**Modular drilling arm for building sites**

**Who and why**
- Contractors and site-robotics teams who drill rows of anchor holes in walls and ceilings from a wheeled platform.
- Each customer's rooms differ, so every order gets its own chain of joints and links, which the crew can rearrange on site.

**What it is**
- A modular six-joint robot arm with a drill as its tool. Ten arms a year.

**Goals**
- Reach: at least 1.6 m from the base axis to the front of the chuck, drilling level.
- Drilling: 150 N of thrust, hole after hole, in any pose. Bits and core crowns up to 2 kg, round shanks to 13 mm.
- Joints: at least ±140° and 100°/s.
- Hold arm and tool if power fails.

**Handling**
- One person lifts any module: 10 kg at most without the bit.
- Each module travels in a 600 × 400 mm stacking box.
- Arm with drill: 70 kg at most, for the platform's sake.
- Swap a module within five minutes, with one hand tool.

**Must fit**
- Platform top: 66 mm raised pilot, six M8 screws from below on an 86 mm circle, and one 8 mm dowel on that circle midway between two screws.
- Supply: 48 V, 15 A continuous (720 W).
- Control: EtherCAT and two stop channels, to be assessed to ISO 13849-1.

**Site**
- Drilling dust, splashes and knocks. No cable outside the arm.

**Money**
- Build cost: €45,000 an arm.
- Tooling: €5,000 in all.

**Maker**
- A small machine builder with CNC lathes and mills, saws, presses, sheet-metal and welding bays, 3D printers and an electronics bench. Foundries, moulders, extruders, grinders, platers, heat treaters, board houses and catalogue suppliers are within reach.

## Design

**What the brief asks of the joints**

Weight in the worst pose and 150 N at the bit size everything. With my estimated module masses, J3 carries 9.81 × (6.8×0.21 + 7.7×0.43 + 2.2×0.72 + 7.0×1.01 + 8.6×1.19 + 2×1.22) = 256 N m. I allow 265 for its own moving half. Thrust adds 150 × 1.19 = 178 N m.

| N m | Weight | With thrust | Rated / peak / brake |
|---|---|---|---|
| J1 | 0 | 256 | 280 / 460 / 208 |
| J2 | 200 | 380 | 280 / 460 / 512 |
| J3 | 265 | 443 | 280 / 460 / 512 |
| J4 | 130 | 130 | 280 / 460 / 512 |
| J5 | 130 | 240 | 280 / 460 / 512 |
| J6 | 22 | 49 | 120 / 229 / 208 |

**1. One joint to a module**

A one-piece arm can't be carried or rearranged. I make three straight joints, three elbow joints, two tube links, one fixed elbow and the drill. The heaviest is the drill, at an estimated 8.6 kg. It is also the longest, at 489 mm.

**2. A fixed 45° bend at the shoulder**

The obvious shoulder is a driven elbow with a level axis. Even cut down to 1.6 m of reach, with J3 only 0.31 m out and 42 kg at or past it, that joint carries about 265 + 9.81 × 42 × 0.31 = 390 N m of weight, against the 280 that my largest drive gives. So J1 stands upright and carries no weight as torque. A fixed elbow then tilts J2 by 45°, and J2 feels only about 0.7 of J3's weight moment.

Level reach is (77 + 300 + 250 + 90) × cos 45° + 429 + 579 + 283 = 1,798 mm.

**3. One drive in two strengths, with the same outside**

- Gears are cup-type strain-wave sets at 160:1, sizes 25 and 32. They are short, and leave the centre free for cables.
- The large motor gives 2.5 × 160 × 0.7 = 280 N m, just within its gear's average limit of 281. The small one gives 134, and I rate it at 120.
- J5's weight moment is over 120 N m, so J4 and J5 take the large drive as well as J2 and J3. So does J1: drilling sideways asks 256 N m of it, and the small drive would pass even its peak beyond 229 / 150 = 1.5 m.
- The next gear size would ease J3, but its rigid ring is about 135 mm across. The size 32 ring is 110 mm; with screws on a 122 mm circle it makes a 132 mm core and a 140 mm skin. A bigger gear would enlarge every module.
- A crossed-roller bearing carries the next link. At J1 it sees about 520 N m of tilt from weight and 780 with thrust, against a static limit of 1,860. I size frames for 800, and check them at the 1,600 that I estimate for the hardest brake stop.
- Brakes sit on the fast shaft, where 3.2 N m holds 3.2 × 160 = 512 at the joint. J1 carries no weight as torque, so its brake has softer springs: 1.3 N m holds 208, and slips at 208 / 0.7 = 297. One that slips at 731 would stop a raised arm harder, and tilt J1's bearing more. The large drive's peak of 460 is also over 297, so the controller keeps J1's drive to 297 N m in a stop. The drive board reports its brake, and the controller refuses a module with the soft brake where the weight asks more, and one with the 3.2 N m brake at J1.
- A hardened stainless wheel with four gauged spokes measures each joint's torque, so the controller can limit thrust.

**4. A coupling that also makes the connections**

A bolted flange with a separate plug means many screws and a loose cable. Instead, two half clamps with 20° flanks draw two 112 mm lips together, closed by two M5 screws.

A 72 mm pilot centres the joint before two 8 mm diamond pins enter. The pins carry the torque: 460 / 0.086 = 5.3 kN each at the drive's peak, and 731 / 0.086 = 8.5 kN if a brake slips (512 / 0.7 = 731 N m). On lands of about 3 × 3 mm that is some 590 and 940 MPa in the 7075 holes, against a yield of about 500, so the pins alone **miss**. Either the clamp's friction, less what 1,600 N m of bending takes off it, is shown to carry the rest, or the pins need lands of at least 8,500 / 500 = 17 mm² each. Their spacing allows two positions, half a turn apart.

Spring pins press on a contact board inside the pilot. There are 24 of them for eight conductors, repeated so that both positions connect. Each supply pole has four 9 A pins for the 15 A bus.

**5. Cables through the middle**

Slip rings would allow endless turning, which nobody asked for. The wires run through a 13 mm bore in each drive and take the twist of ±155°. A lug meets a stop at ±160°. Links and the fixed elbow carry a network node, so the controller can find which modules are fitted.

**6. Frames carry, covers keep dust out**

Joint frames are 7075 aluminium, for the 70 kg limit. The covers carry no arm load. Moulds for their eight shapes would break the tooling budget at 30 of each a year, so they are sintered in PA12. Felt 3 mm thick lies behind every vent. Lip seals and O-rings close the gear room.

Link tubes are 137 mm across with a 2.5 mm wall, bored to 2.0 mm at the ends. There 1,600 N m gives about 56 MPa, and three times that, about 170, at the edges of the pin holes, against a yield of 276 for 6061-T6. Collars are bonded in and pinned.

The fixed elbow is a hollow body with three ports and a window on top. Milling it from solid would waste most of the block, so it is sand-cast in A356. It must be treated to T6, because it carries the whole arm. A printed duct shuts its wiring off from the open window.

Its front is a closed wall 6 mm thick. Windows there would leave a brace of about 9 × 6 mm, and I estimate about 163 MPa in that if J3's brake slips at full torque, against a yield of 165 and the 165 / 1.5 = 110 that I allow under a raised arm. If the flat middle of the wall, 68 mm wide, alone held the 1,600 N m about an axis 85 mm behind it, it would see 1,600 / (0.085 × 68 × 6) = 46 MPa. J2's slipping brake would add 731 / (0.085 × 68 × 6) = 21 MPa of shear, which makes √(46² + 3 × 21²) = 59 MPa.

**7. A drill whose motor feels no thrust**

A 320 W gearmotor gives 4 N m at 750 rpm. Its shaft only turns the spindle; that runs in two sealed bearings in the nose, and the rear one takes the thrust. The keyless chuck takes shanks of 3 to 16 mm. Each kilogram here adds about 12 N m at J3, so frame and body are aluminium and the rear box is PA12.

**Making**

- Turned, then drilled or milled: flanges, housings, clamps, drive parts.
- Milled from block or plate: elbow brackets, drill frame, bulkhead.
- Sand-cast, heat-treated, then milled at its ports: fixed elbow body. Treating first puts the quench distortion into the milling stock.
- Sintered: covers, duct, rear box.
- Sawn: tubes, drill body, rails, cleat.
- Laser-cut: sheet parts, felt, gaskets.
- Hardened and ground where the fast seals run: rotor shafts, central tubes, drill spindle.
- Bought: gears, motors, brakes, bearings, seals, chuck, buffer, screws.

**Assembly and service**

1. Build the output end of each drive, and mesh the gear's two splines in view.
2. Build the motor end, lower the output end on while turning the rotor, then add brake, encoders and board.
3. Screw the drive into its housing or bracket; plug in the harnesses; close the covers.
4. Bond the links in a jig. Build the fixed elbow and drill.
5. Stack the modules from the base up, two half clamps at each coupling.

A faulty joint is swapped as a module. Its drive comes out whole on the bench.

**Check against the brief**

- Reach 1.6 m: met, 1.8 m.
- 150 N hole after hole, any pose: **missed**. J2 and J3 pass their ratings in the worst poses, so the controller rests the arm between holes. J1 is rated 280 against its 256 N m. For J2 and J3 I ask the buyer: are rests in those poses acceptable, or should the arm get the next size of gear and motor, with every module larger, the large elbows at an estimated 7.7 × (135 / 110)² = 11.6 kg, over the 10 kg limit, and the arm with its 8.6 kg drill at (58 − 8.6) × (135 / 110)² + 8.6 = 83.0 kg, over the 70 kg limit?
- 2 kg bits: not shown yet. J3 has only about 5% in hand on weight alone, and on estimated masses; the modules must be weighed and its moment summed again.
- Shanks to 13 mm: met, 16 mm.
- ±140°: met, ±155°.
- 100°/s: met lightly loaded, at 115°/s. **Missed** at J3's full rating, where the bus allows an estimated 90°/s. The controller spends its 2 s peak on such moves, which take at most 720 × 100 / 90 = 800 W; whether the motor keeps that speed at full torque must be tested. If it doesn't, J3 needs a faster winding, which takes more than the present 15 A for the same torque.
- Holding without power: met by calculation; J3's brake has 512 against 265 N m.
- 10 kg a module: met by estimate, 8.6 kg.
- 600 × 400 mm box: met; the drill lies in 489 × 272 mm.
- 70 kg in all: met by estimate, 58 to 62 kg.
- Five-minute swap, one tool: one hex key; time to be tested.
- Platform fit: met, with a 66 mm bore, and six M8 threads and an 8 mm dowel hole on an 86 mm circle.
- 48 V and 15 A: met in continuous running; the controller slows the path to stay within 720 W, apart from peaks of 1,440 W for up to 2 s. Those draw 30 A, so I ask the buyer whether the platform gives that; if not, the controller must hold 720 W throughout, and J3 at its full rating stays at about 90°/s.
- EtherCAT and two stop channels: provided; ISO 13849-1 assessment still to be done.
- Dust, splashes, knocks: to be tested. No cable outside: met.
- Cost and tooling: not costed; the arm must be priced against €45,000, and the tooling, with the casting's pattern, against €5,000. Sintered covers, one drive outline and one coupling serve them.

Weak spots: J1's bearing may see 1,600 of its 1,860 N m in the hardest brake stop. Motor heating is untested. On the first arm, a loaded stop must be measured at J1, where a higher load means softer brake springs, and J3's heating at 443 N m must set the length of holes and rests.

The model below doesn't have the larger gears for J2 and J3, or larger lands on the coupling pins. I hold back its release until the buyer has answered and the coupling is shown to carry its torque.

design.py (build123d, millimetres) builds the pieces and their assembly, and ends with product, the parts list, where each made piece names the folder of its shop programs. Part 1 of 4:

FILE: design.py
"""Modular construction arm: three straight joints, three elbow joints, a fixed elbow, two tube links and a drill."""

import math
from collections import defaultdict, namedtuple
from functools import cache

from build123d import *


# The chain, from mating face to mating face
STRAIGHT_LENGTH = 250
ELBOW_IN, ELBOW_OUT, ELBOW_OFFSET = 90, 89, 162
SHORT_LINK, LONG_LINK = 300, 400
KNEE_ANGLE, KNEE_IN, KNEE_OUT = 45, 118, 77  # the knee is the fixed elbow on top of J1
BASE_HEADING = -38
BASE, BASE_PILOT_R = 21, 33  # the base socket, and the bore by which the platform centres it
POSE = {"J1": -4, "J2": 52, "J3": 46, "J4": -5, "J5": -74.5, "J6": 29}  # degrees from the stretched chain
TRAVEL, SPEED, RATIO = 155, 115, 160
VOLTS, BUS_AMPS, BRAKE_AMPS, DRILL_AMPS = 48, 15, 0.15, 8

# Skin
SKIN_R, SKIN_WALL, SKIN_SEAT_R, SEAM_RING_R = 70, 2.5, 66.05, 69
VENT_FLAT, VENT_SLOTS, VENT_PITCH, VENT_SLOT = 60, 7, 5.5, (34, 2.5)
STRAIGHT_FLAT, STRAIGHT_VENT, FLAT_HOLE_Y, FLAT_SLOT = (33, 123), 60, 26, (15, 3)
STRAIGHT_GROOVE, SERVICE_Z, RING_START, STRAIGHT_SEAM, SEAM_GAP = 143, 152, 160, 172, 0.8
ELBOW_SEAM, ELBOW_FLAT, ELBOW_VENT, ELBOW_FLAT_HOLE = 84, (28, -41), (-13, -8), (-2, 17)
MAT, MAT_CORNER, MAT_LAP = 3, 4, 5  # filter mats lie behind every opening of the covers and of the drill's box
STRAIGHT_MAT_HALF, ELBOW_MAT_SEAT, ELBOW_MAT = 34, 54, [(-34, -32), (8.5, -32), (8.5, 24), (-34, 24, 12)]
CROTCH_R, FLANK_R, SWING_HEEL_R = 9, 30, 40
CROWN_ANGLE, CROWN_HEIGHT, CROWN_BLEND = 32, 37, 42
SWING_SPLIT, CAP_SCREW = 16, (35, 48)
POCKET_R, POCKET_D, POCKET_SEAT, BOSS_R = 64.5, 7, 8, 5.7
STRAIGHT_POCKETS = [(y, z) for y in (-POCKET_R, POCKET_R) for z in (60, 112)]
ELBOW_POCKETS = [(42, POCKET_R), (-43, 48), (-POCKET_R, -5), (-POCKET_R, -50)]
TUBE_R, TUBE_WALL = 68.5, 2.5

# Coupling: depths run from the mating face into the module; all under the band
BAND, BAND_BORE_R, BAND_GROOVE_R, BAND_GAP = 9, 51, 57, 1
CLAMP_SCREW_R, CLAMP_SEAT, CLAMP_NOTCH = 63, 8, 10
LIP_R, LIP, FLANK_ANGLE, NECK_R, SHOULDER = 56, 3, 20, 50, 9.5
PILOT_R, PILOT, LEAD_IN = 36, 6.6, 1  # the pilot is past its lead-in before the keys touch
KEY_D, KEY_SHANK, KEY_HEAD, KEY_LAND, KEY_ANGLES = 8, 6, 4.5, 3, (90, 270)
CONTACT_R, CONTACT_FACE, CONTACT_SCREW_R, THROAT_R = 33, 2.5, 29, 25
PCB, CONTACT_ANGLES, SPACER_R = 1.6, (45, 135, 225, 315), (1.6, 2.25)
# On an input flange, and on an output flange: the steel spacers that set the board's height, the sponge that is squeezed to it, and the web's depth
SPACERS, CUSHIONS, WEBS = (3, 1), (4, 1.5), (13, 11)
CORE_R, FLANGE, RADIAL_SCREWS = 66, 22, 16
BOLT_R, FOOT_ANGLES, FOOT_DOWEL = 43, (30, 150, 210, 330), 39
COLLAR, COLLAR_RIM, COLLAR_PIN = 34, 12, 23
TUBE_SEAT_R, TUBE_SEAT, BOND, POTTED_HOLE = 66.5, 23, 0.1, 4.5  # a tube's bored ends, the epoxy line in them, and the holes in which the collars' pins are potted
SLIP, WIDE_SLIP, GRIP = 0.02, 0.045, 0.01  # on the radius: play of a pilot, and of a pilot over 100; interference at a bearing
LOCATE, FINE_BOND = 0.005, 0.01  # on the radius: play of the H6/js5 pilots that centre the gear and the encoders, and of a ground seat that is bonded
RAW = 0.2  # play on each side against box section as it is drawn

# Drive cartridge: z = 0 is the torque sensor's output face
STRAIGHT_DRIVE, ELBOW_DRIVE = 224, 135  # where that face lies in the two kinds of module
SENSOR_R, SENSOR, SENSOR_HUB_R, SENSOR_RIM_R, SPOKE, SENSOR_BOLT_R, SENSOR_PILOT = 48, 9, 28.5, 35, 5, 24, 2.2
RIM_BOLT_R, RIM_ANGLES = 40.5, [11.25 + 22.5 * k for k in range(16)]
HUB_PILOT_R, HUB_TOP, HUB_FLANGE_Z, OUTPUT_R = 11, -3, (-28, -21), 51.5
STOP_R, STOP_ANGLE, STOP_TOP, LUG, LUG_Z = (50.5, 56.8), TRAVEL + 5, -2.5, 10, (-7, -2.5)
SHIM = 0.2  # friction shims carry the torque from the cup to the link; ring shims set the nip on the roller bearing
ROLLER_R, ROLLER_Z, ROLLER_SHOULDERS = (45, 57.5), (-30, -17), (49, 53)  # crossed-roller bearing SX011818
RETAINER_Z, INNER_RETAINER_Z, SEAL_R, SEAL_Z = (-15, -10), (-34.5, -28.5), (48, 53), (-16, -11)
TIE_R, GEAR_ROOM_R, LEDGE, COVER_SCREW_Z = 61, 57, 9, -58
WELL_R, WELL = (26, 55.3), 5.5  # in the motor casing, for the heads of the rigid ring's screws
GEAR_FACE, MOUNT_FACE, MOUNT_PILOT_R, MOUNT_PILOT, MOUNT_RING, MOUNT_FLAT = -76, -85, 54, 6, 12, 57
CASING_R, CASING_WALL, CASING_END, MOTOR_ROOM_R = 49, -90, -126, 50
STATOR_SHOULDER_R, STATOR_FACE, ROTOR_SEAT_R, ROTOR_FACE, AIR_GAP = 40.5, -91, 15, -95, 0.5
BALL_R, BALL, FRONT_BALL, REAR_BALL = (12.5, 18.5), 7, -90, -128  # bearing 6805, clearance C3
CAP_R, CAP, CAP_BOLT_R = (17, 26.5), 2, 22.5  # clamps the front bearing's outer ring
CIRCLIP, CIRCLIP_R = 1.2, 11.95  # DIN 471, 25 mm
SHAFT_SEAL_R, SHAFT_SEAL_Z = 17.5, (-81, -77)
SHAFT_Z, SHAFT_BORE_R, CAM_SHOULDER = (-151, -64), 8.5, -76.5
CAM_SEAT, TAIL_SEAT = (11, 10.2), (12, 11.4)  # the rotor shaft's two ends: radius and flat
TAIL_BALL_R, TAIL_BALL_Z = (7.5, 10.5), (-143, -139)  # bearing 6702 carries the central tube's tail inside the rotor shaft
TUBE_SEAL_R, TUBE_SEAL_Z = 11.5, (-63.5, -60.5)
PLATE_FACE, BRAKE = -132, 13
BRAKE_RIM, BRAKE_PLAY = 7, 0.5  # the rim that takes the brake's screws, and the disc's play inside it
ENCODER_HUB, MAGNET_Z, MOTOR_TRACK, OUTPUT_TRACK = 5.5, (-158.5, -157), (25, 32.5), (10, 17)
POLE, TRACK_GAP, MOTOR_PAIRS, OUTPUT_PAIRS = 1.5, 3.6, 64, 32  # for the iC-MU150: pole width on the master track, and the nonius track's distance inside it
CENTRAL_R, CENTRAL_Z, CENTRAL_FLAT, CENTRAL_LEAD_IN = (6.5, 7.5), (-157, -12), (7.3, 6), (0.5, 1.5)
BOARD_R, BOARD_BORE_R, STANDOFF, STANDOFF_R, STANDOFF_ANGLES = 48, 9, 28, 39, (40, 280, 160)
BOARD_Z = PLATE_FACE - STANDOFF
MOTOR_LEAD, BRAKE_LEAD, NOTCH_R = 125, 190, 43
BRIDGE, BUNDLE_R, TIE_MOUNT, TIE_PAD, LINK_TIE = 8, 3.5, 3.5, 12.5, 110
EIGHT, CARTRIDGE_ANGLES = [22.5 + 45 * k for k in range(8)], range(0, 360, 90)
MOUNT_DOWELS, DOWEL = (45, 225), (5, 6)  # a dowel's diameter, and how deep it sits
UNDER, OVER = 0.02, 0.03  # the reamers for a dowel's press seat, and for the hole that it enters
MOUNT_ANGLES = [a for a in range(0, 360, 30) if a not in CARTRIDGE_ANGLES]

# The two sizes of drive: high-torque cup-type strain-wave sets 25 and 32, and the motors and brakes that go with them
# tied: the rear plate's screws run through the stator's bolt holes into the casing's front wall.
Size = namedtuple("Size", "name ring_r ring ring_bolt_r ring_screw cup_r cup_seat boss_r boss_bore_r cup_bolt_r cup_screw stator rotor rated peak amps "
                          "stator_r lead_r brake_r plate_bolt_r plate_screw tied")
SMALL = Size("25", 42.5, 10, 37.5, (4, 18), 31, -39, 20, 10, 15, (6, 16), 27, 17, 120, 229, 9,
             stator_r=(28, 42.5), lead_r=36.5, brake_r=31, plate_bolt_r=45.75, plate_screw=(3, 12), tied=False)
LARGE = Size("32", 55, 14, 50, (5, 22), 40, -32, 26, 13, 20, (8, 16), 31, 22, 280, 460, 15,
             stator_r=(33, 47), lead_r=40.5, brake_r=35, plate_bolt_r=44, plate_screw=(3, 50), tied=True)
CUP_BOSS, CUP_WALL = 5, 0.6

# Frames under the covers
WAIST_R, HOUSING_FLOOR, WINDOW, WINDOW_CORNER = 53.5, 18, (56, 30, 100), 12
BRACKET_BACK, FOOT_X, BRACKET_FILLET, SWING_PLATE, SWING_BORE_R = -29, (28, 44), 12, 17, 38.5
FIXED_FACE, SWING_FACE = ELBOW_DRIVE + MOUNT_FACE, ELBOW_OFFSET - ELBOW_DRIVE - SHIM
FIXED_FOOT, SWING_FOOT = FLANGE - ELBOW_IN, FLANGE - ELBOW_OUT
FIXED_STEPS, SWING_STEPS = ((9, 20), (BRACKET_BACK, -44)), ((-5, -30), (BRACKET_BACK, -45))  # each rib's back face and top
SWING_ROOT_R = 8  # where the swing bracket's ribs run into its ring

# Fixed elbow
KNEE_FLANGE, KNEE_FLANGE_R, KNEE_CONE, KNEE_BOLT_R = 25, 84, 20, 77
KNEE_RIM_R, KNEE_RIM, KNEE_BORE_R, KNEE_REAR = 87, 16, 68, 97
KNEE_SIDE, KNEE_FRONT, KNEE_CHAMFER, KNEE_WALL = 84, 88, ((32, 84), (74, 57), (87, 34)), 6
KNEE_WINDOW_FLOOR, KNEE_WINDOW_CORNER = 58, 5.2
KNEE_TOP_WINDOW, KNEE_FLAT, KNEE_SIDE_HOLES = (-81, -40, -54, 54), KNEE_SIDE - 0.5, [(-18, -16), (-14, -22)]
KNEE_DUCT_R, KNEE_DUCT_BEND, DUCT_GASKET, DUCT_GAP, KNEE_DRAIN = (30.6, 33.6), 50, 2, 1.4, 6
KNEE_FLOOR = SHOULDER + 7
KNEE_PORTS = {"in": (180, KNEE_IN - KNEE_FLANGE), "out": (KNEE_ANGLE, KNEE_OUT - KNEE_FLANGE), "spare": (270, KNEE_REAR)}

# Drill: z runs from its mating face, x along the spindle
SPINDLE_Z = 89
FRAME_X, FRAME_HALF, FRAME_FOOT = (-140, 66), 62, 61
BODY_X, BODY_W, BODY_H, BODY_WALL, BODY_CORNER = (-78, 95), 92, 102, 5, 3
BODY_TOP, BODY_BOTTOM = SPINDLE_Z - BODY_H / 2, SPINDLE_Z + BODY_H / 2
NOSE_STEPS = [(45, 8), (32, 39), (34, 71), (26.5, 92)]  # radius, and where it ends
CHUCK_START, CHUCK_R, CHUCK_RIBS, CHUCK_TIP_R, CHUCK_LENGTH = 93, 33, 5, 22.5, 95
BOX_X, BOX_HALF, BOX_H, SHEET, BEND_R, BOX_LIP = (-80, 82), 54, 130, 1.5, 2, 18
BOX_SEAM = 0.2  # the two sides meet under the box
BOX_HOLES, BOX_HOLE_PITCH, BOX_HOLE_D, BOX_HOLE_MIDDLE = (12, 8), 9.2, 4, 58
PACK_X, PACK_HALF, PACK_H, PACK_STEP, PACK_WALL = (-206, -98), 50, 164, (9, 104), 3
RAIL_X, RAIL_Z, RAIL_SECTION = (-118, -8), 38, (8, 14)
CLEAT, CLEAT_LENGTH = 14, 96
BULKHEAD, END_PLATE = 12, 8
GEARMOTOR, GEARMOTOR_SIDE, GEARMOTOR_PILOT_R, GEARMOTOR_BOLT_R, GEARMOTOR_SHAFT_R, GEARMOTOR_KEY = 125, 60, 30, 40, 7, 5
GEARHEAD, GEARHEAD_R, GEARHEAD_FLANGE = 55, 29.5, (70, 14)  # the round gear stage, and its square flange
SPINDLE_BALL_R, SPINDLE_BALL, SPINDLE_BALLS, SPINDLE_THREAD = (12.5, 23.5), 12, (29, 69), 18  # bearings 6005-2RS
SPINDLE_END_R, SPINDLE_BARREL_R, NOSE_SEAL_R, NOSE_SEAL, NOSE_SPRING = 12, 15, 20, 7, 2
NOSE_CLIP, NOSE_CLIP_R = 1.75, 24.75  # DIN 472, 47 mm
LOCK_Z, LOCK_D = 55, 8.2  # a bar put in from under the nose holds the spindle while the chuck is turned
LOCK_PLUG, LOCK_PLUG_HEAD = (10, 8), (14, 3)  # a screw plug DIN 908 M10 x 1 shuts that hole
CABLE_SLOT_X, CABLE_SLOT, DUCT_Z, DUCT_HALF, PACK_CABLE_X = -56, (22, 50), 26, 14, -120
CABLE_SLOT_CORNER, TRAY_SLOT = 7, (26, 54, 9)
TOOL_BOARD_X, PACK_ROOF, BUFFER, BUFFER_Z = 14, 9, (70, 60, 90), 155

UP, DOWN = (0, 0, 1), (0, 0, -1)
FLIP = Rot(180, 0, 0)
HANGING, STANDING = (Align.CENTER, Align.CENTER, Align.MAX), (Align.CENTER, Align.CENTER, Align.MIN)
PITCH = {3: 0.5, 4: 0.7, 5: 0.8, 6: 1, 8: 1.25, 10: 1, 18: 2.5}  # M10 is a fine thread
POINT = 0.3  # a drill's point, in diameters

# A set of like holes. Each spot's z points out of the metal. kind: clear, tap or ream; head: a counterbore's diameter and depth; sink: a lead-in.
Holes = namedtuple("Holes", "name spots d depth kind blind head sink", defaults=("clear", False, None, 0))


def evenly(count, first=0):
    return [first + 360 * k / count for k in range(count)]


def polar(r, angle):
    return r * math.cos(math.radians(angle)), r * math.sin(math.radians(angle))


def circle_of(r, z, angles, down=False):
    """Spots on a bolt circle."""
    return [Pos(*polar(r, a), z) * (FLIP if down else Pos()) for a in angles]


def round_about(r, z, angles):
    """Spots that look outward from a cylinder."""
    return [Rot(0, 0, a) * Pos(r, 0, z) * Rot(0, 90, 0) for a in angles]


def side_spots(points, half):
    """Spots at (x, z) on two opposite sides."""
    return [Pos(x, side * half, z) * Rot(-90 * side, 0, 0) for side in (-1, 1) for x, z in points]


def chamfered(profile):
    """The corners of a profile; a third number chamfers that corner."""
    corners = []
    for before, here, after in zip(profile[-1:] + profile, profile, profile[1:] + profile):
        if len(here) == 2:
            corners.append(tuple(here))
            continue
        for other in (before, after):
            share = here[2] / math.dist(here[:2], other[:2])
            corners.append(tuple(h + (o - h) * share for h, o in zip(here[:2], other)))
    return corners


def half_section(profile):
    """The sketch of a turned profile of (radius, z)."""
    with BuildSketch(Plane.XZ) as sketch:
        with BuildLine():
            Polyline(*chamfered(profile), close=True)
        make_face()
    return sketch.sketch


def ring_profile(inner, outer, z0, z1):
    return [(inner, z0), (outer, z0), (outer, z1), (inner, z1)]


def turned(profile, holes=()):
    """A revolved profile with its holes."""
    with BuildPart() as piece:
        revolve(half_section(profile), Axis.Z)
        drill(*holes)
    return piece.part


def pilot_of(holes):
    """Diameter and depth of the drill that goes first."""
    if holes.kind == "tap":
        return round(holes.d - PITCH[holes.d] + 0.01, 1), holes.depth + 3 * PITCH[holes.d]
    return (round(holes.d - 0.2, 1), holes.depth + 1) if holes.kind == "ream" else (holes.d, holes.depth)


def drill(*sets, above=0.2):
    """Cuts sets of holes in the piece that is being built."""
    for holes in sets:
        r, (pilot, deep) = holes.d / 2, pilot_of(holes)
        mouth = [(holes.head[0] / 2, above), (holes.head[0] / 2, -holes.head[1]), (r, -holes.head[1])] if holes.head else [(r, above)]
        if holes.sink:
            mouth = [(r + holes.sink + above, above), (r, -holes.sink)]
        end = [(0, -holes.depth)]
        if holes.blind:
            end = [(pilot / 2, -holes.depth), (pilot / 2, -deep)] * (deep > holes.depth) + [(0, -deep - POINT * pilot)]
        tool = Solid.revolve(half_section([(0, above), *mouth, (r, -holes.depth), *end]).face(), 360, Axis.Z)
        with Locations(*holes.spots):
            add(tool, mode=Mode.SUBTRACT)


def seats(holes, sunk=None):
    """Where the screws of a set of holes bear."""
    depth = sunk if sunk is not None else holes.head[1] if holes.head else 0
    return [spot * Pos(0, 0, -depth) for spot in holes.spots]


def outline(plane, corners, radius=0):
    """The sketch of a polygon, with rounded corners if a radius is given."""
    with BuildSketch(plane) as sketch:
        with BuildLine():
            Polyline(*chamfered(corners), close=True)
        make_face()
        if radius:
            fillet(sketch.vertices(), radius)
    return sketch.sketch


def rectangle(x0, x1, y0, y1):
    return [(x0, y0), (x1, y0), (x1, y1), (x0, y1)]


# ---------------------------------------------------------------- skin


def to_rounded_corner(along, up, radius, angle):
    """How far a ray runs from one corner of a rectangle to the far sides, which meet in an arc."""
    s, c = math.sin(angle), math.cos(angle)
    if up * s <= (along - radius) * c:
        return up / c
    if along * c <= (up - radius) * s:
        return along / s
    middle = (along - radius) * s + (up - radius) * c
    return middle + math.sqrt(middle**2 + radius**2 - (along - radius) ** 2 - (up - radius) ** 2)


@cache
def bend_body(seam, mouth, heel, wall=0, crowned=False):
    """Half an elbow, lofted through a fan of sections from its seam (+y) to its mouth (-z). With a wall: the room inside."""
    r, past, slope = SKIN_R - wall, 0.5 * bool(wall), math.radians(CROWN_ANGLE)
    sections = []
    for degrees in range(0, 91, 5):
        fan, points = math.radians(degrees), []
        for around in evenly(48, 33.75):
            inward, x = polar(r, around)
            share = inward / r
            corner = FLANK_R + share * (CROTCH_R + 2 * wall - heel) / 2 + share**2 * ((CROTCH_R + heel) / 2 - FLANK_R)
            ray = to_rounded_corner(seam + past - inward, mouth + past - inward, corner, fan)
            if crowned and degrees < 90:
                crown = (CROWN_HEIGHT - wall + (seam + past) * math.cos(slope) + (mouth + past) * math.sin(slope)) / math.sin(fan + slope)
                blend = CROWN_BLEND * math.cos(fan) ** 0.3
                ray = min(ray, crown) - max(blend - abs(ray - crown), 0) ** 2 / (4 * blend)
            points.append(Vector(x, seam + past - ray * math.sin(fan), ray * math.cos(fan) - mouth - past))
        sections.append([*points, points[0]])
    skin = Face.make_surface_from_array_of_points(sections, tol=0.02, min_deg=3)
    ends = [Face(Wire([edge])) for edge in skin.edges() if (edge @ 0 - edge @ 1).length < 0.01]
    return Solid(Shell([skin, *ends])).fix()


FIXED_SEAM, FIXED_MOUTH = ELBOW_SEAM - SEAM_GAP / 2, ELBOW_IN - SHOULDER
SWING_SEAM, SWING_MOUTH = ELBOW_OFFSET - ELBOW_SEAM - SEAM_GAP / 2, ELBOW_OUT - SHOULDER


def fixed_body(wall=0):
    return bend_body(FIXED_SEAM, FIXED_MOUTH, SKIN_R, wall)


def swing_body(wall=0):
    return bend_body(SWING_SEAM, SWING_MOUTH, SWING_HEEL_R, wall, crowned=True)


def vent_recess(y0, y1, z0, z1, side, wall=0):
    """What a vent's flat and its 45 degree ramps take from a cover."""
    near, far = 0.4 * wall, 0.4 * wall + 20
    with BuildPart() as recess:
        loft([outline(Plane.YZ.offset(side * (VENT_FLAT - wall + g - near)), rectangle(y0 - g, y1 + g, z0 - g, z1 + g)).face() for g in (near, far)], ruled=True)
    return recess.part


def port(name):
    """A port face of the fixed elbow; z points out."""
    angle, distance = KNEE_PORTS[name]
    return Rot(0, angle, 0) * Pos(0, 0, distance)


@cache
def knee_hull(r, back, wall):
    """The ruled body that spans the three rings of the fixed elbow, with its faceted front."""
    (_, down), (angle, up), (_, rear) = KNEE_PORTS.values()
    s, c, ahead = math.sin(math.radians(angle)), math.cos(math.radians(angle)), KNEE_FRONT + 5
    sections = []
    for around in range(-80, 81, 20):
        half, y = polar(r, around)
        corners = [(-half, back - down), (ahead, back - down), (ahead, (up - back - ahead * s) / c),
                   ((up - back) * s - half * c, (up - back) * c + half * s), (back - rear, half), (back - rear, 6 - half)]
        sections.append(Wire.make_polygon([(x, y, z) for x, z in corners]))
    side = [(-2 * KNEE_REAR, KNEE_SIDE), *KNEE_CHAMFER]
    with BuildPart() as hull:
        add(Solid.make_loft(sections))
        with BuildSketch():
            Polygon(*[(x, -y) for x, y in side], (KNEE_FRONT, 0), *side[::-1], align=None)
            if wall:
                offset(amount=-wall, kind=Kind.INTERSECTION)
        extrude(amount=2 * KNEE_IN, both=True, mode=Mode.INTERSECT)
    return hull.part


def nose_outside():
    (flange, a), (root, b), (swell, c), (neck, d) = NOSE_STEPS
    return [(flange, 0), (flange, a, 0.5), (root, a), (root, b - 2), (swell, b), (swell, c, 2), (neck, c), (neck, d, 0.5)]


def chuck_outside():
    ribs = [(r, 3 + 7.5 * k + z) for k in range(CHUCK_RIBS) for r, z in ((CHUCK_R - 1.5, 0), (CHUCK_R, 1.5), (CHUCK_R, 4.5), (CHUCK_R - 1.5, 6))]
    tip = [(CHUCK_TIP_R + 1, 49), (CHUCK_TIP_R, 72), (CHUCK_TIP_R - 1, 73), (CHUCK_TIP_R, 74), (CHUCK_TIP_R, 84), (CHUCK_TIP_R - 2, 91), (CHUCK_TIP_R - 7, CHUCK_LENGTH)]
    return [(CHUCK_R - 5, 0), *ribs, *tip]


def vent_slots(y, z):
    """Cuts the slots of both vents in the cover that is being built."""
    with BuildSketch(Plane.YZ) as slots:
        with Locations((y, z)), GridLocations(0, VENT_PITCH, 1, VENT_SLOTS):
            SlotOverall(*VENT_SLOT)
    extrude(slots.sketch, amount=SKIN_R, both=True, mode=Mode.SUBTRACT)


def skin_screws(spots):
    return Holes("COVER SCREWS", spots, 3.4, 5, head=(6.4, 2))


def pocket_spots(pockets, side, x):
    return [Pos(side * x, y, z) * Rot(0, 90 * side, 0) for y, z in pockets]


def part_cover(pockets, screw_side, side):
    """Keeps one half of the cover that is being built, with its screw pockets or its holes for inserts."""
    split(bisect_by=Plane.YZ, keep=Keep.TOP if side > 0 else Keep.BOTTOM)
    if side == screw_side:
        drill(Holes("POCKETS", pocket_spots(pockets, side, 50), 3.4, 51, head=(POCKET_D, 50 - POCKET_SEAT)))
    else:
        drill(Holes("INSERTS", pocket_spots(pockets, screw_side, 0), 4, 6))


def seat_ring(z0, z1):
    """Where a cover thickens to lie on the frame."""
    return turned(ring_profile(SKIN_SEAT_R, SKIN_R + 10, z0, z1))


FLANGE_SKIN_SCREWS = skin_screws(round_about(SKIN_R, RADIAL_SCREWS, EIGHT))
DRIVE_SKIN_SCREWS = skin_screws(round_about(SKIN_R, COVER_SCREW_Z, EIGHT))
SWING_SKIN_SCREWS = skin_screws(round_about(SKIN_R, RADIAL_SCREWS - ELBOW_OUT, evenly(4, 45)))
IN_ELBOW = Pos(0, ELBOW_DRIVE, 0) * Rot(-90, 0, 0)  # the drive's place in an elbow
CAP_SPOTS = [Pos(side * CAP_SCREW[0], SWING_SPLIT, CAP_SCREW[1]) * Rot(90, 0, 0) for side in (-1, 1)]
SLEEVE_LIP = 3
SLEEVE_SPOTS = circle_of(TIE_R, SHOULDER, evenly(4, 45), down=True)


@cache
def straight_shell():
    inside, upper = SKIN_R - SKIN_WALL, STRAIGHT_GROOVE - 3
    with BuildPart() as room:
        revolve(half_section([(0, 0), (SKIN_SEAT_R, 0), (SKIN_SEAT_R, FLANGE - 2), (inside, FLANGE - 2), (inside, upper), (SKIN_SEAT_R, upper),
                              (SKIN_SEAT_R, STRAIGHT_SEAM), (0, STRAIGHT_SEAM)]), Axis.Z)
        add([vent_recess(-SKIN_R, SKIN_R, *STRAIGHT_FLAT, side, SKIN_WALL) for side in (-1, 1)], mode=Mode.SUBTRACT)
        with Locations(*pocket_spots(STRAIGHT_POCKETS, 1, 0)):
            Cylinder(BOSS_R, SKIN_R + 10, mode=Mode.SUBTRACT)
    groove = [(SKIN_R, STRAIGHT_GROOVE - 0.5), (SKIN_R - 0.5, STRAIGHT_GROOVE), (SKIN_R, STRAIGHT_GROOVE + 0.5)]
    with BuildPart() as shell:
        revolve(half_section([(0, SHOULDER), (SKIN_R, SHOULDER, 0.5), *groove, (SKIN_R, RING_START - 0.3, 0.5), (0, RING_START - 0.3)]), Axis.Z)
        add([vent_recess(-SKIN_R, SKIN_R, *STRAIGHT_FLAT, side) for side in (-1, 1)], mode=Mode.SUBTRACT)
        add(room.part, mode=Mode.SUBTRACT)
        vent_slots(0, STRAIGHT_VENT)
        drill(FLANGE_SKIN_SCREWS)
        with Locations(*pocket_spots([(y, z) for y in (-FLAT_HOLE_Y, FLAT_HOLE_Y) for z in (STRAIGHT_FLAT[0] + 9, STRAIGHT_FLAT[1] - 9)], 1, 0)):
            Cylinder(1.25, 2 * SKIN_R, mode=Mode.SUBTRACT)
        with Locations(*round_about(SKIN_R, SERVICE_Z, (0, 180))):
            Box(9, 18, 5, mode=Mode.SUBTRACT)
    return shell.part


def make_straight_cover(side):
    with BuildPart() as cover:
        add(straight_shell())
        with BuildSketch(Plane.YZ):  # the back cover's flat has a slot and a hole beside its vent
            with Locations((-FLAT_HOLE_Y, STRAIGHT_VENT - 6)):
                SlotOverall(*FLAT_SLOT, rotation=90)
            with Locations((FLAT_HOLE_Y, STRAIGHT_VENT)):
                Circle(2)
        extrude(amount=SKIN_R, mode=Mode.SUBTRACT)
        part_cover(STRAIGHT_POCKETS, -1, side)
    return cover.part


def make_seam_ring():
    z0, z1 = RING_START - STRAIGHT_DRIVE, STRAIGHT_SEAM - STRAIGHT_DRIVE
    return turned([(*corner, 0.5) for corner in ring_profile(CORE_R + 0.2, SEAM_RING_R, z0, z1)], [DRIVE_SKIN_SCREWS])


def make_output_sleeve():
    end, inside, lip = STRAIGHT_LENGTH - STRAIGHT_SEAM - SEAM_GAP, SKIN_R - SKIN_WALL, SHOULDER + SLEEVE_LIP
    with BuildPart() as sleeve:
        revolve(half_section([(LIP_R + 0.2, SHOULDER), (SKIN_R, SHOULDER, 0.5), (SKIN_R, end, 0.5), (inside, end, 0.5), (inside, lip), (LIP_R + 0.2, lip, 0.5)]), Axis.Z)
        with Locations(*SLEEVE_SPOTS):
            CounterSinkHole(1.7, 3.36, SLEEVE_LIP + 1, 90)
    return sleeve.part


@cache
def elbow_shell():
    def recesses(wall):
        return [vent_recess(-ELBOW_IN, *ELBOW_FLAT, ELBOW_IN, side, wall) for side in (-1, 1)]

    with BuildPart() as room:
        add(fixed_body(SKIN_WALL))
        add(seat_ring(-ELBOW_IN, FIXED_FOOT - 1), mode=Mode.SUBTRACT)
        add(IN_ELBOW * seat_ring(COVER_SCREW_Z - 5, 0), mode=Mode.SUBTRACT)
        add(recesses(SKIN_WALL), mode=Mode.SUBTRACT)
        with Locations(*pocket_spots(ELBOW_POCKETS, 1, 0)):
            Cylinder(BOSS_R, SKIN_R + 10, mode=Mode.SUBTRACT)
        for side in (-1, 1):
            extrude(outline(Plane.YZ.offset(side * ELBOW_MAT_SEAT), ELBOW_MAT, MAT_CORNER), amount=SKIN_R, dir=(side, 0, 0), mode=Mode.SUBTRACT)
    with BuildPart() as shell:
        add(fixed_body())
        add(recesses(0), mode=Mode.SUBTRACT)
        add(room.part, mode=Mode.SUBTRACT)
        vent_slots(*ELBOW_VENT)
        drill(skin_screws([Pos(0, 0, -ELBOW_IN) * s for s in FLANGE_SKIN_SCREWS.spots]), skin_screws([IN_ELBOW * s for s in DRIVE_SKIN_SCREWS.spots]), above=4)
    return shell.part


def make_elbow_cover(side):
    with BuildPart() as cover:
        add(elbow_shell())
        with BuildSketch(Plane.YZ), Locations(ELBOW_FLAT_HOLE):  # the back cover's flat has a hole beside its vent
            Circle(2)
        extrude(amount=-SKIN_R, mode=Mode.SUBTRACT)
        part_cover(ELBOW_POCKETS, 1, side)
    return cover.part


STRAIGHT_MAT = rectangle(-STRAIGHT_MAT_HALF, STRAIGHT_MAT_HALF, STRAIGHT_FLAT[0] + 1, STRAIGHT_FLAT[1] - 1)
MAT_SEATS = {"Straight": VENT_FLAT - SKIN_WALL, "Elbow": ELBOW_MAT_SEAT}


def make_filter_mat(corners):
    with BuildPart() as mat:
        extrude(outline(Plane.XY, corners, MAT_CORNER), amount=MAT)
    return mat.part


@cache
def swing_shell():
    with BuildPart() as room:
        add(swing_body(SKIN_WALL))
        add(seat_ring(-ELBOW_OUT, SWING_FOOT - 1), mode=Mode.SUBTRACT)
        with BuildSketch(Plane.XZ.offset(-SWING_SPLIT - 8)):
            for side in (-1, 1):
                SlotCenterPoint((1.2 * side * CAP_SCREW[0], 1.2 * CAP_SCREW[1]), (side * CAP_SCREW[0], CAP_SCREW[1]), 2 * BOSS_R)
        extrude(amount=SKIN_R, mode=Mode.SUBTRACT)
    with BuildPart() as shell:
        add(swing_body())
        add(room.part, mode=Mode.SUBTRACT)
        drill(SWING_SKIN_SCREWS, above=4)
    return shell.part


def swing_parting(side):
    """Parts the swinging shell: through the middle of its mouth, and below the crown at its heel."""
    far = 2 * SKIN_R
    line = [(0, -far), (0, SWING_FOOT + 5), (SWING_SPLIT, 0), (SWING_SPLIT, far), (side * far, far), (side * far, -far)]
    extrude(outline(Plane.YZ, line), amount=far, both=True, mode=Mode.INTERSECT)


def make_swing_collar():
    with BuildPart() as collar:
        add(swing_shell())
        swing_parting(1)
        drill(Holes("INSERTS", CAP_SPOTS, 4, 6))
    return collar.part


def make_swing_cap():
    with BuildPart() as cap:
        add(swing_shell())
        swing_parting(-1)
        drill(Holes("POCKETS", [s * Pos(0, 0, 50) for s in CAP_SPOTS], 3.4, 51, head=(POCKET_D, 50 - POCKET_SEAT)))
    return cap.part


# ---------------------------------------------------------------- couplings and links


def flank(r):
    """How far the coupling's flank lies from the mating face at a radius."""
    return LIP + (LIP_R - r) * math.tan(math.radians(FLANK_ANGLE))


def contact_seat(male):
    return CONTACT_FACE + PCB + SPACERS[male]


def coupling_face(male):
    """A flange's profile from its throat across the mating face to its neck. An output flange has the spigot."""
    recess, seat = CONTACT_R + 0.5, contact_seat(male)
    spigot = [(recess, seat), (recess, -PILOT), (PILOT_R - SLIP, -PILOT, LEAD_IN), (PILOT_R - SLIP, 0)]
    socket = [(PILOT_R, seat), (PILOT_R, 0, LEAD_IN)]
    return [(THROAT_R, seat), *(spigot if male else socket), (LIP_R, 0, 0.5), (LIP_R, LIP), (NECK_R, flank(NECK_R))]


KEY_SPOTS = circle_of(BOLT_R, 0, KEY_ANGLES, down=True)
KEY_HOLES = (Holes("KEY HOLES", KEY_SPOTS, KEY_D + OVER, KEY_HEAD + 0.5, "ream", True, sink=0.5), Holes("KEY SEATS", KEY_SPOTS, KEY_D - UNDER, KEY_SHANK, "ream", True))


def coupling_holes(male, web=None):
    seat = contact_seat(male)
    return [KEY_HOLES[male], Holes("BOARD SCREWS", circle_of(CONTACT_SCREW_R, seat, CONTACT_ANGLES, down=True), 3, (web or WEBS[male]) - seat, "tap")]


def radial_taps(z, angles):
    return Holes("COVER SCREWS", round_about(CORE_R, z, angles), 3, 5, "tap", True)


BASE_SOCKET = ([*coupling_face(True), (NECK_R, BASE, 0.5), (BASE_PILOT_R, BASE, LEAD_IN), (BASE_PILOT_R, WEBS[True]), (THROAT_R, WEBS[True], 0.5)],
               [*coupling_holes(True), Holes("PLATFORM SCREWS", circle_of(BOLT_R, BASE, evenly(6)), 8, 14, "tap", True),
                Holes("PLATFORM DOWEL", circle_of(BOLT_R, BASE, [30]), KEY_D + OVER, 10, "ream", True, sink=0.5)])
FOOT_SCREWS = Holes("BRACKET SCREWS", circle_of(BOLT_R, 0, FOOT_ANGLES, down=True), 6.6, FLANGE, head=(10.5, 9))


def elbow_flange(male):
    back = CONTACT_R + 1
    profile = [*coupling_face(male), (NECK_R, SHOULDER), (CORE_R, SHOULDER), (CORE_R, FLANGE, 0.5), (back, FLANGE, 2), (back, WEBS[male]), (THROAT_R, WEBS[male], 0.5)]
    dowels = Holes("BRACKET DOWELS", circle_of(FOOT_DOWEL, FLANGE, (0, 180)), DOWEL[0] + OVER, DOWEL[1] + 0.5, "ream", True)
    return profile, [*coupling_holes(male), FOOT_SCREWS, dowels, radial_taps(RADIAL_SCREWS, evenly(4, 45) if male else EIGHT)]


def link_collar(male):
    seat, bore = TUBE_SEAT_R - BOND, TUBE_SEAT_R - 4
    floor = SHOULDER + 5
    profile = [*coupling_face(male), (NECK_R, SHOULDER), (TUBE_R, SHOULDER), (TUBE_R, COLLAR_RIM), (seat, COLLAR_RIM), (seat, COLLAR, 1),
               (bore, COLLAR, 0.5), (bore, floor, 4), (THROAT_R, floor, 0.5)]
    return profile, [*coupling_holes(male, floor), Holes("CLOCKING PINS", round_about(seat, COLLAR_PIN, KEY_ANGLES), 4 - UNDER, 4.5, "ream")]


KNEE_SCREWS = Holes("BODY SCREWS", circle_of(KNEE_BOLT_R, SHOULDER, EIGHT, down=True), 5.5, KNEE_FLANGE - SHOULDER, head=(9.5, KNEE_CONE - SHOULDER - 1))


def knee_flange(male):
    floor, pilot = KNEE_FLOOR, KNEE_BORE_R - WIDE_SLIP
    profile = [*coupling_face(male), (NECK_R, SHOULDER), (TUBE_R, SHOULDER), (KNEE_FLANGE_R, KNEE_CONE), (KNEE_FLANGE_R, KNEE_FLANGE, 0.5), (pilot, KNEE_FLANGE),
               (pilot, KNEE_FLANGE + 3, 0.5), (pilot - 3, KNEE_FLANGE + 3), (pilot - 3, floor, 5), (CONTACT_R + 1, floor), (CONTACT_R + 1, WEBS[male]), (THROAT_R, WEBS[male], 0.5)]
    dowel = Holes("BODY DOWEL", circle_of(KNEE_BOLT_R, KNEE_FLANGE, [90]), 4 + OVER, KNEE_FLANGE - SHOULDER, "ream")
    return profile, [*coupling_holes(male), KNEE_SCREWS, dowel]


def make_base_socket():
    return turned(*BASE_SOCKET)


def make_elbow_flange(male):
    return turned(*elbow_flange(male))


def make_link_collar(male):
    return turned(*link_collar(male))


def make_knee_flange(male):
    """The lower flange is a dish under the open window: a slot at the back drains it."""
    with BuildPart() as flange:
        add(turned(*knee_flange(male)))
        if not male:
            with BuildSketch(Plane.XY.offset(KNEE_FLOOR)):
                SlotCenterPoint((KNEE_FLANGE_R, 0), (NECK_R, 0), KNEE_DRAIN)
            extrude(amount=KNEE_FLANGE, mode=Mode.SUBTRACT)
    return flange.part


CLAMP_RING = [(BAND_BORE_R, -BAND, 0.5), (SKIN_R, -BAND, 0.5), (SKIN_R, BAND, 0.5), (BAND_BORE_R, BAND, 0.5), (BAND_BORE_R, flank(BAND_BORE_R)),
              (BAND_GROOVE_R, flank(BAND_GROOVE_R)), (BAND_GROOVE_R, -flank(BAND_GROOVE_R)), (BAND_BORE_R, -flank(BAND_BORE_R))]
CLAMP_SCREW = Holes("SCREW", pocket_spots([(-CLAMP_SCREW_R, 0)], 1, CLAMP_SEAT), 5.5, CLAMP_SEAT - BAND_GAP)
CLAMP_THREAD = Holes("SCREW THREAD", pocket_spots([(CLAMP_SCREW_R, 0)], -1, -BAND_GAP), 5, 13, "tap", True)


def make_half_clamp():
    with BuildPart() as clamp:
        revolve(half_section(CLAMP_RING), Axis.Z)
        split(bisect_by=Plane.YZ.offset(BAND_GAP))
        with BuildSketch(Plane.YZ.offset(CLAMP_SEAT)):
            SlotCenterPoint((-SKIN_R, 0), (-CLAMP_SCREW_R, 0), CLAMP_NOTCH)
        extrude(amount=SKIN_R, mode=Mode.SUBTRACT)
        drill(CLAMP_SCREW, CLAMP_THREAD)
    return clamp.part


def tube_pins(length):
    return Holes("CLOCKING PINS", [s for z in (COLLAR_PIN, length - COLLAR_PIN) for s in round_about(TUBE_R, z, KEY_ANGLES)], POTTED_HOLE, TUBE_WALL + 0.5)


TUBE_END = [(TUBE_SEAT_R + 0.4, 0), (TUBE_SEAT_R, 1), (TUBE_SEAT_R, TUBE_SEAT), (TUBE_R - TUBE_WALL, TUBE_SEAT + 2)]  # the bore, by its depth from the faced end


def make_link_tube(length):
    near, far = COLLAR_RIM, length - COLLAR_RIM
    return turned([(TUBE_R, near), (TUBE_R, far), *[(r, far - z) for r, z in TUBE_END], *[(r, near + z) for r, z in TUBE_END[::-1]]], [tube_pins(length)])


CONTACT_HOLES = Holes("BOARD SCREWS", circle_of(CONTACT_SCREW_R, 0, CONTACT_ANGLES, down=True), 3.2, PCB)
PEG_HOLES = Holes("PEGS", circle_of(14.5, 0, evenly(2, 68), down=True), 2, PCB)  # they locate the pin block


def make_flange_board(*pegs):
    return turned(ring_profile(0, CONTACT_R, 0, PCB), [CONTACT_HOLES, *pegs])


def make_board_cushion(male):
    """Soft closed-cell sponge, drawn as it is cut. It seals the board's rim and keeps the spacers captive."""
    return turned(ring_profile(THROAT_R, CONTACT_R, 0, CUSHIONS[male]), [CONTACT_HOLES._replace(d=2 * SPACER_R[1] - 0.5, depth=CUSHIONS[male])])


def make_key_pin():
    """A diamond pin: its two lands carry torque, and leave the centring to the pilot."""
    r, half = KEY_D / 2, KEY_LAND / 2
    edge = math.sqrt(r**2 - half**2)
    side = [(0, 0.4 - r), (edge, -half), (KEY_D, 0), (edge, half)]
    with BuildPart() as pin:
        revolve(half_section([(0, 0), (r - LOCATE, 0), (r - LOCATE, KEY_HEAD, LEAD_IN), (0, KEY_HEAD)]), Axis.Z)
        extrude(outline(Plane.XY, side + [(-x, -y) for x, y in side]), amount=KEY_HEAD, both=True, mode=Mode.INTERSECT)
        revolve(half_section([(0, -KEY_SHANK), (r, -KEY_SHANK, 0.5), (r, 0), (0, 0)]), Axis.Z)
    return pin.part


# Every contact stands twice or four times, so that two modules mate in either clocking.
SIGNALS = ["TX_P", "TX_N", "RX_P", "RX_N", "STO1", "STO2"]
CONTACTS = {"+48V": [polar(12, a) for a in evenly(4, 45)], "GND": [polar(19, a) for a in evenly(4, 45)],
            **{net: [polar(r, a) for a in evenly(2, first)] for net, (r, first) in zip(SIGNALS, [(11, 0), (15, 0), (11, 90), (15, 90)])},
            **{net: [polar(19, a) for a in evenly(2, aside) + evenly(2, -aside)] for net, aside in (("STO1", 25), ("STO2", 65))}}
CONTACT_SOCKETS, LINK_SOCKETS = {"J2": (-22, 0), "J3": (-1, 15)}, {"J2": (0, -21), "J3": (0, 18)}  # J2's poles are soldered 3 from the nearest contact
PIN_R, PIN_BLOCK_R, PIN_BLOCK_Z = 1.05, (8, 22), (1.4, 3.6)  # the block stands clear of the sockets' leads on both boards


def make_spring_pin_block():
    """It hangs under its board, whose mating side is z = 0."""
    with BuildPart() as block:
        revolve(half_section(ring_profile(*PIN_BLOCK_R, -PIN_BLOCK_Z[1], -PIN_BLOCK_Z[0])), Axis.Z)
        with Locations(*[spot for spots in CONTACTS.values() for spot in spots]):
            Cylinder(PIN_R, 2 * CONTACT_FACE, align=HANGING)
        with Locations(*seats(PEG_HOLES, -PIN_BLOCK_Z[0])):
            Cylinder(PEG_HOLES.d / 2 - SLIP, PIN_BLOCK_Z[0] + PCB - 0.2, align=HANGING)
    return block.part


# ---------------------------------------------------------------- fixed elbow

LID, LID_ANGLES = 2, evenly(4, 45)
KNEE_CHEEK_HOLES = Holes("CHEEK HOLES", side_spots(KNEE_SIDE_HOLES, KNEE_FLAT), 3, KNEE_WALL + 1)


def knee_holes(name):
    """The holes of one port, in that port's frame."""
    if name == "spare":
        return [Holes("LID SCREWS", circle_of(KNEE_BOLT_R, 0, LID_ANGLES), 4, 8, "tap", True)]
    return [Holes("FLANGE SCREWS", circle_of(KNEE_BOLT_R, 0, EIGHT), 5, 11.5, "tap", True), Holes("FLANGE DOWEL", circle_of(KNEE_BOLT_R, 0, [270]), 4 - UNDER, 5, "ream", True)]

def knee_outside(stock=0):
    with BuildPart() as body:
        add(knee_hull(KNEE_RIM_R - 1, 6, 0))
        with Locations(*[port(name) * Pos(0, 0, stock) for name in KNEE_PORTS]):
            Cylinder(KNEE_RIM_R, KNEE_RIM + stock, align=HANGING)
        Box(4 * KNEE_IN, 2 * KNEE_FLAT, 4 * KNEE_IN, mode=Mode.INTERSECT)
    return body.part


def knee_room(stock=0, beyond=1):
    with BuildPart() as room:
        add(knee_hull(KNEE_RIM_R - KNEE_WALL, KNEE_RIM + 2, KNEE_WALL))
        with Locations(*[port(name) * Pos(0, 0, beyond) for name in KNEE_PORTS]):
            Cylinder(KNEE_BORE_R - stock, KNEE_RIM + 3 + beyond, align=HANGING)
    return room.part


def make_knee_body():
    # The casting carries the whole arm and is heat-treated to T6 before it is milled
    # The pattern's fillets in the casting's inside corners aren't drawn
    with BuildPart() as knee:
        add(knee_outside())
        add(knee_room(), mode=Mode.SUBTRACT)
        extrude(outline(Plane.XY.offset(KNEE_WINDOW_FLOOR), rectangle(*KNEE_TOP_WINDOW), KNEE_WINDOW_CORNER), amount=KNEE_FRONT, mode=Mode.SUBTRACT)
        with Locations((KNEE_RIM / 2 - KNEE_REAR, 0, KNEE_FLAT)):
            Box(KNEE_RIM + 4, 2 * KNEE_SIDE, KNEE_RIM, align=STANDING, mode=Mode.SUBTRACT)
        drill(KNEE_CHEEK_HOLES)
        for name in KNEE_PORTS:
            drill(*[holes._replace(spots=[port(name) * s for s in holes.spots]) for holes in knee_holes(name)])
    return knee.part


def duct_end(male):
    """Where the duct ends in a flange's recess; z points out."""
    return port("out" if male else "in") * Pos(0, 0, KNEE_FLANGE - WEBS[male] - DUCT_GAP)


def make_knee_duct():
    """It shuts both boards and their harness off from the open window."""
    with BuildPart() as duct:
        with BuildLine():
            FilletPolyline(duct_end(False).position, (0, 0, 0), duct_end(True).position, radius=KNEE_DUCT_BEND)
        with BuildSketch(Plane(duct_end(False))):
            Circle(KNEE_DUCT_R[1])
            Circle(KNEE_DUCT_R[0], mode=Mode.SUBTRACT)
        sweep()
    return duct.part


def make_duct_gasket():
    return turned(ring_profile(THROAT_R + 2, KNEE_DUCT_R[1], 0, DUCT_GASKET))


LID_HOLES = Holes("LID SCREWS", circle_of(KNEE_BOLT_R, LID, LID_ANGLES), 4.5, LID)


def make_port_lid():
    return turned(ring_profile(0, KNEE_SIDE - 1, 0, LID), [LID_HOLES])


# ---------------------------------------------------------------- frames of the joints

STRAIGHT_MOUNT = STRAIGHT_DRIVE + MOUNT_FACE
SPOOL = STRAIGHT_LENGTH - STRAIGHT_DRIVE - SHIM
IN_STRAIGHT = Pos(0, 0, STRAIGHT_DRIVE) * Rot(0, 0, 90)  # the drive's place, with its bus sockets behind a window
DRIVE_DOWELS = Holes("DRIVE DOWELS", circle_of(TIE_R, MOUNT_FACE, MOUNT_DOWELS), DOWEL[0] - UNDER, DOWEL[1], "ream", True)
MOUNT_RECESS = MOUNT_PILOT + 0.5
STRAIGHT_HOUSING = (
    [*coupling_face(False), (NECK_R, SHOULDER), (CORE_R, SHOULDER), (CORE_R, FLANGE), (WAIST_R, FLANGE, 3), (WAIST_R, STRAIGHT_MOUNT - MOUNT_RING, 3),
     (CORE_R, STRAIGHT_MOUNT - MOUNT_RING), (CORE_R, STRAIGHT_MOUNT, 0.5), (MOUNT_PILOT_R, STRAIGHT_MOUNT, 0.5), (MOUNT_PILOT_R, STRAIGHT_MOUNT - MOUNT_RECESS),
     (MOTOR_ROOM_R, STRAIGHT_MOUNT - MOUNT_RECESS, 1), (MOTOR_ROOM_R, HOUSING_FLOOR), (THROAT_R, HOUSING_FLOOR, 1)],
    [coupling_holes(False)[0], coupling_holes(False)[1]._replace(depth=7, blind=True), radial_taps(RADIAL_SCREWS, EIGHT),
     Holes("DRIVE SCREWS", circle_of(TIE_R, STRAIGHT_MOUNT, MOUNT_ANGLES), 4, MOUNT_RING, "tap"), DRIVE_DOWELS._replace(spots=[IN_STRAIGHT * s for s in DRIVE_DOWELS.spots])])
SPOOL_SCREWS = Holes("SENSOR SCREWS", circle_of(BOLT_R, 0, EIGHT, down=True), 5.5, SPOOL, head=(10, 9))
SPOOL_DISC = (SHOULDER + SLEEVE_LIP, SHOULDER + SLEEVE_LIP + 5)
OUTPUT_SPOOL = (
    [*coupling_face(True), (NECK_R, SHOULDER), (LIP_R, SHOULDER), (LIP_R, SPOOL_DISC[0]), (CORE_R, SPOOL_DISC[0], 0.5), (CORE_R, SPOOL_DISC[1], 0.5),
     (OUTPUT_R, SPOOL_DISC[1]), (OUTPUT_R, SPOOL + SENSOR_PILOT, 0.5), (SENSOR_R, SPOOL + SENSOR_PILOT, 0.3), (SENSOR_R, SPOOL), (PILOT_R, SPOOL, 0.5),
     (PILOT_R, WEBS[True]), (THROAT_R, WEBS[True], 0.5)],
    [*coupling_holes(True), SPOOL_SCREWS, Holes("SLEEVE SCREWS", [s * Pos(0, 0, -SLEEVE_LIP) for s in SLEEVE_SPOTS], 3, 5, "tap")])


def make_straight_housing():
    width, z0, z1 = WINDOW
    with BuildPart() as housing:
        add(turned(*STRAIGHT_HOUSING))
        extrude(outline(Plane.YZ, rectangle(-width / 2, width / 2, z0, z1), WINDOW_CORNER), amount=SKIN_R, both=True, mode=Mode.SUBTRACT)
        with Locations(*round_about(MOUNT_FLAT, STRAIGHT_MOUNT - MOUNT_RING / 2, (0, 180))):
            Box(2 * MOUNT_RING, 2 * SKIN_R, MOUNT_RING, align=STANDING, mode=Mode.SUBTRACT)
    return housing.part


def make_output_spool():
    return turned(*OUTPUT_SPOOL)


def foot_holes(foot):
    return [Holes("FLANGE SCREWS", circle_of(BOLT_R, foot, FOOT_ANGLES, down=True), 6, 14, "tap", True),
            Holes("FLANGE DOWELS", circle_of(FOOT_DOWEL, foot, (0, 180), down=True), DOWEL[0] - UNDER, DOWEL[1], "ream", True)]


def bracket(r, back, front, foot, steps, bore, root=0):
    """A ring plate that stands on two stepped ribs. Its bore's profile runs along y. root: the radius between the ribs' tops and the plate."""
    with BuildPart() as piece:
        with BuildSketch(Plane.XZ.offset(-front)) as plan:
            Circle(r)
            Rectangle(2 * MOUNT_FLAT, 2 * MOUNT_FLAT, mode=Mode.INTERSECT)
            Rectangle(2 * FOOT_X[1], -foot, align=(Align.CENTER, Align.MAX))
            fillet([v for v in plan.vertices() if abs(abs(v.X) - FOOT_X[1]) < 0.01 and foot + 1 < v.Y < -1], BRACKET_FILLET)
        extrude(amount=front - BRACKET_BACK)
        (middle, high), (last, low) = steps
        with BuildSketch(Plane.YZ) as side:
            Polygon((back, SKIN_R), (last - 1, SKIN_R), (last - 1, low), (middle, low), (middle, high), (back, high), align=None)
            if root:
                fillet(side.vertices().sort_by_distance((back, high, 0))[0], root)
        extrude(amount=SKIN_R, both=True, mode=Mode.SUBTRACT)
        extrude(outline(Plane.YZ, rectangle(last - 1, back, -SKIN_R, SKIN_R)), amount=FOOT_X[0], both=True, mode=Mode.SUBTRACT)
        add(Rot(-90, 0, 0) * turned([(0, last - 1), (bore[0][0], last - 1), *bore, (0, front)]), mode=Mode.SUBTRACT)
        drill(*foot_holes(foot))
    return piece.part


FIXED_MOUNT = Holes("DRIVE SCREWS", [IN_ELBOW * s for s in circle_of(TIE_R, MOUNT_FACE, MOUNT_ANGLES)], 4, 11.5, "tap", True)
FIXED_MOUNT_HOLES = [FIXED_MOUNT._replace(spots=FIXED_MOUNT.spots[:4]), FIXED_MOUNT._replace(spots=FIXED_MOUNT.spots[4:], depth=MOUNT_RING, blind=False),
                     DRIVE_DOWELS._replace(spots=[IN_ELBOW * s for s in DRIVE_DOWELS.spots])]
SWING_SCREWS = Holes("SENSOR SCREWS", [Rot(-90, 0, 0) * s for s in circle_of(BOLT_R, SWING_FACE, EIGHT)], 5.5, SWING_PLATE)


def make_fixed_bracket():
    floor = FIXED_FACE - MOUNT_RECESS
    bore = [(MOTOR_ROOM_R, floor), (MOUNT_PILOT_R, floor), (MOUNT_PILOT_R, FIXED_FACE - 0.5), (MOUNT_PILOT_R + 0.5, FIXED_FACE)]
    with BuildPart() as piece:
        add(bracket(CORE_R, FIXED_FACE - MOUNT_RING, FIXED_FACE, FIXED_FOOT, FIXED_STEPS, bore))
        drill(*FIXED_MOUNT_HOLES)
    return piece.part


def make_swing_bracket():
    front = SWING_FACE + SENSOR_PILOT
    bore = [(SWING_BORE_R, SWING_FACE), (SENSOR_R, SWING_FACE), (SENSOR_R, front - 0.5), (SENSOR_R + 0.5, front)]
    with BuildPart() as piece:
        add(bracket(OUTPUT_R, SWING_FACE - SWING_PLATE, front, SWING_FOOT, SWING_STEPS, bore, SWING_ROOT_R))
        drill(SWING_SCREWS)
    return piece.part


# ---------------------------------------------------------------- drive cartridge: made pieces

TIE_HOLES = circle_of(TIE_R, RETAINER_Z[0], evenly(12))
O_RING, O_RING_GLAND = 1, (0.8, 1.4)
HUB_O_RING, HUB_GLAND = 2, (1.6, 2.7)
ROLLER_SEATS, SHIMMED = (ROLLER_R[0] + GRIP / 2, ROLLER_R[1] - GRIP / 2), ROLLER_Z[1] + SHIM
CASING_DOWEL = Holes("CLOCKING DOWEL", circle_of(TIE_R, GEAR_FACE, [135]), 4 - UNDER, 5, "ream", True)


def bearing_housing(size):
    """It holds the roller bearing and the gear's rigid ring, so that the two splines are meshed in view before the wave generator enters."""
    seat, shoulder, bore = GEAR_FACE + size.ring, ROLLER_Z[0] - 5, size.cup_r + 2.5
    profile = [(ROLLER_SEATS[1], RETAINER_Z[0], 0.5), (CORE_R, RETAINER_Z[0], 0.5), (CORE_R, GEAR_FACE, 0.5), (GEAR_ROOM_R + O_RING_GLAND[0], GEAR_FACE),
               (GEAR_ROOM_R + O_RING_GLAND[0], GEAR_FACE + O_RING_GLAND[1]), (GEAR_ROOM_R, GEAR_FACE + O_RING_GLAND[1]), (GEAR_ROOM_R, seat - 3),
               (size.ring_r, seat - 3, 0.5), (size.ring_r, seat), (bore, seat, 0.5), (bore, seat + LEDGE), (GEAR_ROOM_R, seat + LEDGE), (GEAR_ROOM_R, shoulder),
               (ROLLER_SHOULDERS[1], shoulder), (ROLLER_SHOULDERS[1], ROLLER_Z[0]), (ROLLER_SEATS[1], ROLLER_Z[0])]
    return profile, [Holes("TIE SCREWS", TIE_HOLES, 4.5, RETAINER_Z[0] - GEAR_FACE), radial_taps(COVER_SCREW_Z, EIGHT),
                     Holes("RIGID RING SCREWS", seats(ring_screws(size), size.ring), size.ring_screw[0], LEDGE, "tap"),
                     CASING_DOWEL._replace(spots=[spot * FLIP for spot in CASING_DOWEL.spots], d=4 + OVER, depth=5.5)]


MOUNT_SCREWS = Holes("MOUNTING SCREWS", circle_of(TIE_R, RETAINER_Z[1], MOUNT_ANGLES), 4.5, 5)
CARTRIDGE_SCREWS = Holes("CARTRIDGE SCREWS", circle_of(TIE_R, RETAINER_Z[1], CARTRIDGE_ANGLES), 4.5, 5, head=(7.5, 3))
OUTER_RETAINER = (
    [(STOP_R[0], STOP_TOP, 0.3), (STOP_R[1], STOP_TOP, 0.3), (STOP_R[1], RETAINER_Z[1]),
     (CORE_R, RETAINER_Z[1], 0.5), (CORE_R, RETAINER_Z[0], 0.5), (ROLLER_R[1] - WIDE_SLIP, RETAINER_Z[0]),
     (ROLLER_R[1] - WIDE_SLIP, SHIMMED, 0.3), (SEAL_R[1], SHIMMED, 0.5), (SEAL_R[1], SEAL_Z[1]), (STOP_R[0], SEAL_Z[1])],
    [MOUNT_SCREWS, CARTRIDGE_SCREWS])
# The link, the sensor's rim and the sleeve are screwed into one ring on the roller bearing. Weight and bending go that way; the spokes carry torque alone.
SLEEVE_COLLAR_R, SLEEVE_COLLAR_Z = STOP_R[0] - 0.7, (SEAL_Z[1] + 0.5, LUG_Z[0] - 0.2)
BEARING_SLEEVE = (
    [(SENSOR_RIM_R, -SENSOR, 0.8), (SENSOR_R, -SENSOR), (SENSOR_R, SLEEVE_COLLAR_Z[1], 0.3), (SLEEVE_COLLAR_R, SLEEVE_COLLAR_Z[1], 0.3), (SLEEVE_COLLAR_R, SLEEVE_COLLAR_Z[0]),
     (SEAL_R[0], SLEEVE_COLLAR_Z[0]), (SEAL_R[0], ROLLER_Z[1], 0.5), (ROLLER_SEATS[0], ROLLER_Z[1]), (ROLLER_SEATS[0], INNER_RETAINER_Z[1], 0.5), (SENSOR_RIM_R, INNER_RETAINER_Z[1], 0.3)],
    [Holes("RIM SCREWS", circle_of(RIM_BOLT_R, -SENSOR, RIM_ANGLES), 4.5, -SENSOR - INNER_RETAINER_Z[1])])
